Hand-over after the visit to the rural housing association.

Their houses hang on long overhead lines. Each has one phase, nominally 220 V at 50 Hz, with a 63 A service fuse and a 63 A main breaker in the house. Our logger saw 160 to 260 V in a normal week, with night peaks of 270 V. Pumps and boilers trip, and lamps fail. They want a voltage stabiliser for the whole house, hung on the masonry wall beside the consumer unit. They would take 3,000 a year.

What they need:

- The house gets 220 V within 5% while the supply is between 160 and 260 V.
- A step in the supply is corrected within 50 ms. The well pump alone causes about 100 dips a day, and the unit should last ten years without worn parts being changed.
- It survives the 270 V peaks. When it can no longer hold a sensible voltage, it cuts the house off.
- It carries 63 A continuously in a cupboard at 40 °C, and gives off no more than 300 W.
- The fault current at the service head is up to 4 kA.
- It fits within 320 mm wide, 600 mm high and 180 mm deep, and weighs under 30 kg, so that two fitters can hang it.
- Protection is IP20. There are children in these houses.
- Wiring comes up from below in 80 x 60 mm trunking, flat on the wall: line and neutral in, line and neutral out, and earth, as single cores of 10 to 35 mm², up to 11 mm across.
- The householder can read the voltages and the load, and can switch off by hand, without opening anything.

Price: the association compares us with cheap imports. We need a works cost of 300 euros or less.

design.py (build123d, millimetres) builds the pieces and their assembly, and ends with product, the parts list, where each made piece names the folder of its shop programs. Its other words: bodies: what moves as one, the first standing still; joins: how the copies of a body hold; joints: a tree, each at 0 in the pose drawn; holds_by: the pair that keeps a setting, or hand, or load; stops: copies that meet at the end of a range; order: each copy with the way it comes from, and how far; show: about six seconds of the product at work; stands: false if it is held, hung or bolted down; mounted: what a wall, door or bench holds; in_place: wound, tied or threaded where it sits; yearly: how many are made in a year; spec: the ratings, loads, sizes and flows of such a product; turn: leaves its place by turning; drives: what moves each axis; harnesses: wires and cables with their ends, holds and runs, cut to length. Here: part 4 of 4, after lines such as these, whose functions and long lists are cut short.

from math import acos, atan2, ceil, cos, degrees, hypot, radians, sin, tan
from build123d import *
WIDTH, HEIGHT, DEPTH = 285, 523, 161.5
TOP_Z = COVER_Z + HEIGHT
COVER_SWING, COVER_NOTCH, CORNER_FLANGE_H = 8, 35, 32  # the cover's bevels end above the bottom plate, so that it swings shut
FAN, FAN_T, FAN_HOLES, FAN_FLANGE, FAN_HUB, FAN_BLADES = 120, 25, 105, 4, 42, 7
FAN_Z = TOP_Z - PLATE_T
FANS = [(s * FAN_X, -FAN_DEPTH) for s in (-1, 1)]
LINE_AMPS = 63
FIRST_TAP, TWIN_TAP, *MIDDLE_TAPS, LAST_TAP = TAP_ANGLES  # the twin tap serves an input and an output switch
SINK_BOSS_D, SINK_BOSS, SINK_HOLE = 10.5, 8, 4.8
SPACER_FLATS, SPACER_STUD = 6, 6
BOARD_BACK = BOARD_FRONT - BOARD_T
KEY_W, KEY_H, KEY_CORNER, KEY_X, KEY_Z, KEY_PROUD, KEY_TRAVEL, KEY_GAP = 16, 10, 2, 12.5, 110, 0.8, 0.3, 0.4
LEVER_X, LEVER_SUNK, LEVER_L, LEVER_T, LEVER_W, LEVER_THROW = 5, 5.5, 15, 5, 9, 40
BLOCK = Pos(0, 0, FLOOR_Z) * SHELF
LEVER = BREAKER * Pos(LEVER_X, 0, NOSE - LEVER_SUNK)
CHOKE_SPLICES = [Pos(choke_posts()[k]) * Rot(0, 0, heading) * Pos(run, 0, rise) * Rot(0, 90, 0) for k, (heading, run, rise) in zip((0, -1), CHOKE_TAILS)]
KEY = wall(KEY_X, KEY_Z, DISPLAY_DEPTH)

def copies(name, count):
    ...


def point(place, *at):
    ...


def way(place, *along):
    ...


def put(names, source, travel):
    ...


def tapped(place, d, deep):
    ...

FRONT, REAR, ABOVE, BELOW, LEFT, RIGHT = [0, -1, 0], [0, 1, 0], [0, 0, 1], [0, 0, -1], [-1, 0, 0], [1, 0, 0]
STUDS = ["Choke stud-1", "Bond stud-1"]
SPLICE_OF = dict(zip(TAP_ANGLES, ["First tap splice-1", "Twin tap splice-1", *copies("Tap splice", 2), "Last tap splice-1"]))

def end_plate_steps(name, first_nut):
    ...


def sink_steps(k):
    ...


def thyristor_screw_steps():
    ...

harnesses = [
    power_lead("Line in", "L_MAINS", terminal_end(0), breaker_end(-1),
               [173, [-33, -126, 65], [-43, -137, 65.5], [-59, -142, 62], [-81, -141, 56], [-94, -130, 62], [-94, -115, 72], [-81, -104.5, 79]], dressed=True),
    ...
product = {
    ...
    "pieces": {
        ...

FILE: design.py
        "Board spacer": {"bought": "nylon hexagon spacer M3 male-female, 35 long", "material": "PA6", "finish": "white plastic", "grams": 1.2,
                         "threads": [{"male": True, "d": 3, "pitch": 0.5, "from": [0, 0, 0], "to": [0, 0, -SPACER_STUD]},
                                     tapped(Pos(0, 0, BOARD_BACK - SINK_BOSS), 3, 8)]},
        "Cable lug": {"bought": "tubular cable lug 16 mm2 M5", "material": "copper", "finish": "tin", "grams": 5.5},
        "Earth lug": {"bought": "tubular cable lug 16 mm2 M6", "material": "copper", "finish": "tin", "grams": 5.5},
        "Bond lug": {"bought": "ring terminal DIN 46234 4-6, M4", "material": "copper", "finish": "tin", "grams": 1.4},
        "Thyristor washer": {"bought": "conical spring washer DIN 6796 M3", "material": "spring steel", "finish": "zinc steel", "grams": 0.14},
        "Link washer": {"bought": "conical spring washer DIN 6796 M4", "material": "spring steel", "finish": "zinc steel", "grams": 0.38},
        "Lug washer": {"bought": "conical spring washer DIN 6796 M5", "material": "spring steel", "finish": "zinc steel", "grams": 0.7},
        "Seat washer": {"bought": "large plain washer DIN 9021 M6, 6.4x18x1.6", "material": "steel", "finish": "zinc steel", "grams": 2.8},
        **{name: {"bought": "conical spring washer DIN 6796 M6", "material": "spring steel", "finish": "zinc steel", "grams": 1.4}
           for name in ("Earth washer", "Seat lock washer")},
        **{name: {"bought": "toothed lock washer DIN 6797 M4", "material": "spring steel", "finish": "zinc steel", "grams": 0.1}
           for name in ("Bond washer", "Hatch washer")},
        "Bond tab": {"bought": "weld tab 6.3x0.8 DIN 46244, angled 45 degrees", "material": "stainless steel 304", "finish": "stainless steel", "grams": 0.9},
        **{name: {"bought": size} for size, names in {
            "ISO7045 M4x8": ("Holder screw", "Rail screw"),
            "ISO7045 M3x8": ("Board screw", "Sensor screw", "Block screw", "CT screw", "Pillar screw"),
            "ISO7045 M3x12": ("Thyristor screw",), "ISO7045 M3x25": ("Cable clamp screw",), "ISO7045 M4x20": ("Link screw",), "ISO7045 M5x12": ("Lug screw",),
            "TAPPING 4.2x19": ("Sink screw",), "TAPPING 2.9x9.5": ("Display screw",),
            "ISO4017 M6x14": ("Seat bolt",), "ISO4017 M8x70": ("Clamp bolt",), "ISO7040 M8": ("Clamp nut",),
            "ISO4026 M8x12": ("Terminal screw",), "ISO4026 M4x10": ("Small terminal screw",),
            "CLINCH M3": ("Block nut", "CT nut"), "CLINCH M4": ("Cover nut", "Hatch nut", "Holder nut", "Rail nut"), "CLINCH M6": ("Seat nut",),
            "ISO7089 M5": ("Choke washer",), "ISO7089 M8": ("Clamp washer",),
            "STUD M5x60": ("Choke stud",), "ISO7040 M5": ("Choke nut",), "ISO4032 M6": ("Earth nut",),
            "STUD M4x12": ("Bond stud", "Breaker stop"), "ISO4032 M4": ("Bond nut",),
        }.items() for name in names},
    },
    "bodies": {"case": ["Back plate-1"], "left fan": ["Fan rotor-1"], "right fan": ["Fan rotor-2"],
               "lever": ["Breaker lever-1"], "key": ["Tact plunger-1", "Key cap-1"]},
    "joins": [
        *[[name, "Back plate-1", "weld"] for name in ("Top plate-1", "Bottom plate-1", "Rail stay-1")], ["Bond tab-1", "Cover-1", "weld"],  # spot welds
        ["Earth stud-1", "Bottom plate-1", "weld"], ["Trunking collar-1", "Terminal hatch-1", "weld"],
        *[[nut, "Back plate-1", "press"] for nut in copies("Seat nut", 4) + copies("Holder nut", 8) + copies("CT nut", 4)],
        *[[nut, "Top plate-1", "press"] for nut in copies("Cover nut", 8)[4:]],
        *[[nut, "Bottom plate-1", "press"] for nut in copies("Cover nut", 4) + copies("Hatch nut", 4) + copies("Block nut", 5) + copies("Breaker stop", 2) + STUDS],
        *[[nut, "Rail stay-1", "press"] for nut in copies("Rail nut", 2)],
        ["Core insulation-1", "Core-1", "glue"], ["Common winding-1", "Core insulation-1", "glue"],  # wound tight and varnished
        ["Barrier tape-1", "Common winding-1", "glue"], ["Series winding-1", "Barrier tape-1", "glue"],
        ["Keeper tape-1", "Series winding-1", "glue"], ["Splice band-1", "Keeper tape-1", "glue"],
        *[[name, "Common winding-1", "crimp"] for name in ("Neutral splice-1", SPLICE_OF[FIRST_TAP])],
        *[[name, "Series winding-1", "crimp"] for name in SPLICE_OF.values()],
        *[[fill, other, "glue"] for fill in ("Bed resin-1", "Centre resin-1") for other in ("Keeper tape-1", "Transformer seat-1")],  # potted
        ["Winding sensor-1", "Series winding-1", "glue"], ["Clamp pad-1", "Clamp dish-1", "glue"],  # the pad is self-adhesive
        *[[f"Thyristor-{k + 1}", other, "solder"] for k in range(12) for other in (f"Line link-{k // 2 + 1}", f"Tap link-{k // 2 + 1}", "Main board-1")],
        *[[f"Tap link-{k + 1}", other, "solder"] for k in range(6) for other in (f"Tap pillar-{k + 1}", "Main board-1")],
        *[[name, "Main board-1", "solder"] for name in copies("Line link", 6) + copies("Line bush", 6)],
        ["Breaker case-1", "DIN rail-1", "snap"],
        ["Choke winding-1", "Choke core-1", "linked"], *[[name, "Choke winding-1", "crimp"] for name in copies("Choke splice", 2)],
        ["Label-1", "Cover-1", "glue"], ["Ribbon clip-1", "Cover-1", "glue"], ["Display window-1", "Bezel-1", "glue"],
        *[[clip_name, "Bezel-1", "clamp"] for clip_name in copies("Bezel clip", 4)],  # sprung teeth bite the peg
        *[[name, "Display board-1", "solder"] for name in copies("LED readout", 2) + ["Tact switch-1"]],
        ["Key cap-1", "Tact plunger-1", "press"],
    ],
    "joints": [
        *[{"name": name, "type": "hinge", "on": "case", "moves": name, "at": [*at, FAN_Z - FAN_T / 2], "axis": ABOVE}
          for name, at in zip(("left fan", "right fan"), FANS)],
        {"name": "breaker", "type": "hinge", "on": "case", "moves": "lever", "at": point(LEVER, 0, 0, 0), "axis": ABOVE,
         "range": [0, 2 * LEVER_THROW], "holds_by": ["Breaker case-1", "Breaker lever-1"]},  # 0 is on; the breaker's own toggle holds both ends
        {"name": "menu key", "type": "slide", "on": "case", "moves": "key", "at": point(KEY, 0, 0, 3), "axis": REAR,
         "range": [0, KEY_TRAVEL], "holds_by": ["Tact switch-1", "Tact plunger-1"]},  # the dome returns it, and holds it at 0 only
    ],
    "stops": [
        *[{"joint": "breaker", "at": at, "between": ["Breaker lever-1", "Breaker case-1"]} for at in (0, 2 * LEVER_THROW)],
        *[{"joint": "menu key", "at": at, "between": ["Tact plunger-1", "Tact switch-1"]} for at in (0, KEY_TRAVEL)],
    ],
    "drives": [{"joint": name, "by": [f"Fan frame-{k + 1}", f"Fan rotor-{k + 1}"], "rated": 0.008, "peak": 0.015, "speed": 13200, "brake": False}
               for k, name in enumerate(("left fan", "right fan"))],
    "order": [
        {"put": ["Back plate-1"]},
        put(copies("Seat nut", 4) + copies("Holder nut", 8) + copies("CT nut", 4), REAR, 20),
        {"group": "top", "steps": end_plate_steps("Top plate-1", 4)}, put("@top", FRONT, 30),
        {"group": "stay", "steps": [{"put": ["Rail stay-1"]}, put(copies("Rail nut", 2), REAR, 6)]}, put("@stay", FRONT, 170),
        {"group": "bottom", "steps": end_plate_steps("Bottom plate-1", 0) + [
            put(copies("Hatch nut", 4), ABOVE, 25), put(copies("Block nut", 5), way(BLOCK, 0, 0, -1), 30), put(STUDS, BELOW, 65),
            put(copies("Breaker stop", 2), REAR, 15), put("Earth stud-1", ABOVE, 25)]},
        put("@bottom", BELOW, 90),
        put(["Fan frame-1", "Fan rotor-1"], BELOW, 40), put(["Fan frame-2", "Fan rotor-2"], BELOW, 40), put(copies("Fan screw", 8), ABOVE, 20),
        put("DIN rail-1", FRONT, 90), put(copies("Rail screw", 2), FRONT, 95),
        {"group": "terminal block", "steps": [{"put": ["Terminal body-1"]}, put(copies("Terminal tunnel", 3) + ["Neutral tunnel-1"], way(BLOCK, 0, 1, 0), 40),
                                              put(copies("Terminal screw", 9) + ["Small terminal screw-1"], way(BLOCK, 0, 0, 1), 25)]},
        put("@terminal block", way(BLOCK, 0, 0, 1), 60), put(copies("Block screw", 2), way(BLOCK, 0, 0, 1), 45),
        put(["Cable clamp-1", "Rocking clamp-1"], way(BLOCK, 0, 0, 1), 45), put(copies("Cable clamp screw", 3), way(BLOCK, 0, 0, 1), 45),
        put(["Breaker case-1", "Breaker lever-1"], FRONT, 85),  # hooked on one lip of the rail and swung home
        put(copies("Current transformer", 2), FRONT, 150), put(copies("CT screw", 4), FRONT, 155),
        put("Choke disc-1", ABOVE, 65),
        {"group": "choke", "steps": [{"put": ["Choke core-1"]}, {"put": ["Choke winding-1"], "in_place": "wound"},
                                     *[put(f"Choke splice-{k + 1}", way(place, 0, 0, 1), 20) for k, place in enumerate(CHOKE_SPLICES)]]},
        put("@choke", ABOVE, 65), put("Choke disc-2", ABOVE, 45), put("Choke washer-1", ABOVE, 20), put("Choke nut-1", ABOVE, 20),
        put(copies("Sink holder", 8), FRONT, 150), put(copies("Holder screw", 8), FRONT, 155),
        {"group": "transformer", "steps": [
            {"put": ["Core-1"]},
            *[{"put": [f"{name}-1"], "in_place": "wound"} for name in ("Core insulation", "Common winding", "Barrier tape", "Series winding", "Keeper tape")],
            put(list(SPLICE_OF.values()), FRONT, 90), put("Neutral splice-1", REAR, 95), put("Winding sensor-1", BELOW, 15),
            {"put": ["Splice band-1"], "in_place": "wound"},
            put("Transformer seat-1", REAR, 80),
            {"put": ["Bed resin-1"], "in_place": "poured"}, {"put": ["Centre resin-1"], "in_place": "poured"},
            *[put(f"Clamp {name}-1", FRONT, 85) for name in ("pad", "dish", "washer", "bolt")], put("Hub plate-1", REAR, 75), put("Clamp nut-1", REAR, 75)]},
        put("@transformer", FRONT, 160), *[put(copies(name, 4), FRONT, 160) for name in ("Seat sleeve", "Seat washer", "Seat lock washer", "Seat bolt")],
        # The thyristors are stuck loose through board and links one by one, then screwed to the ribs, and only then soldered, all from the front.
        # The link screws come last, so that the sinks draw no heat from the iron.
        {"group": "power stack", "steps": [
            {"put": ["Main board-1"]}, put(copies("Line bush", 6), REAR, 15), put(copies("Line link", 6) + copies("Tap link", 6), FRONT, 30),
            put(copies("Tap pillar", 6), FRONT, 30), put(copies("Pillar screw", 12), REAR, 15), put(copies("Thyristor", 12), REAR, 15),
            {"group": "input sink", "steps": sink_steps(0)}, put("@input sink", REAR, 40),
            {"group": "output sink", "steps": sink_steps(1)}, put("@output sink", REAR, 40),
            put(copies("Board screw", 4), FRONT, 35), *thyristor_screw_steps(),
            put(copies("Link washer", 6), FRONT, 35), put(copies("Link screw", 6), FRONT, 50)]},
        put("@power stack", FRONT, 140), put(copies("Sink screw", 8), FRONT, 120),
        # All lugs are crimped on their leads first, and go on with them
        put(copies("Cable lug", 8), FRONT, 65), put(copies("Lug washer", 8), FRONT, 65), put(copies("Lug screw", 8), FRONT, 75),
        *[put(f"{name}-1", ABOVE, 20) for name in ("Bond washer", "Bond lug", "Bond nut", "Earth lug", "Earth washer", "Earth nut")],
        {"group": "display", "steps": [{"put": ["Display board-1"]}, put(copies("LED readout", 2), FRONT, 10),
                                       put(["Tact switch-1", "Tact plunger-1"], FRONT, 15), put("Key cap-1", FRONT, 10)]},
        {"group": "cover", "steps": [
            {"put": ["Cover-1"]}, put("Bond tab-1", REAR, 150), put("Label-1", RIGHT, 10), put("Bezel-1", FRONT, 20), put(copies("Bezel clip", 4), REAR, 20),
            put("Display window-1", FRONT, 10), put("@display", REAR, 150), put(copies("Display screw", 4), REAR, 145), put("Ribbon clip-1", REAR, 150)]},
        {**put("@cover", FRONT, 160), "turn": {"at": [0, -DEPTH, TOP_Z], "axis": LEFT, "angle": COVER_SWING}},
        *[put([f"Cover screw-{n}" for n in row], source, 15) for row, source in (((1, 2, 5, 6), FRONT), ((3, 7), LEFT), ((4, 8), RIGHT))],
        {"group": "hatch", "steps": [{"put": ["Terminal hatch-1"]}, put("Trunking collar-1", BELOW, 10)]},
        put("@hatch", BELOW, 10), put(copies("Hatch washer", 4), BELOW, 10), put(copies("Hatch screw", 4), BELOW, 15),
    ],
    "harnesses": harnesses,
    "show": [
        {"move": {"breaker": 2 * LEVER_THROW}, "seconds": 0.7}, {"move": {"breaker": 0}, "seconds": 0.7}, {"light": True, "seconds": 0.6},
        {"move": {"menu key": KEY_TRAVEL}, "seconds": 0.4}, {"move": {"menu key": 0}, "seconds": 0.4},
        {"move": {"left fan": 1800, "right fan": 1800}, "seconds": 3.2, "steady": True},
    ],
    "stands": False,
    "mounted": ["Back plate-1"],
    "spec": {
        "size": [295, 165, 547], "grams": 26000,
        "volts": 220, "amps": LINE_AMPS, "hz": 50, "watts": 13860, "ka": 4.5, "watts_lost": 270, "cooling": "AF", "ip": 20,
        # The kA are the breaker's, with type 1 coordination: a dead short may cost thyristors, and the shunt release then keeps the house switched off
        "mates": [["DIN rail-1", "DIN rail"], ["Breaker case-1", "DIN foot"], ["Earth stud-1", "stud M6"], ["Earth lug-1", "lug M6"]],
    },
}
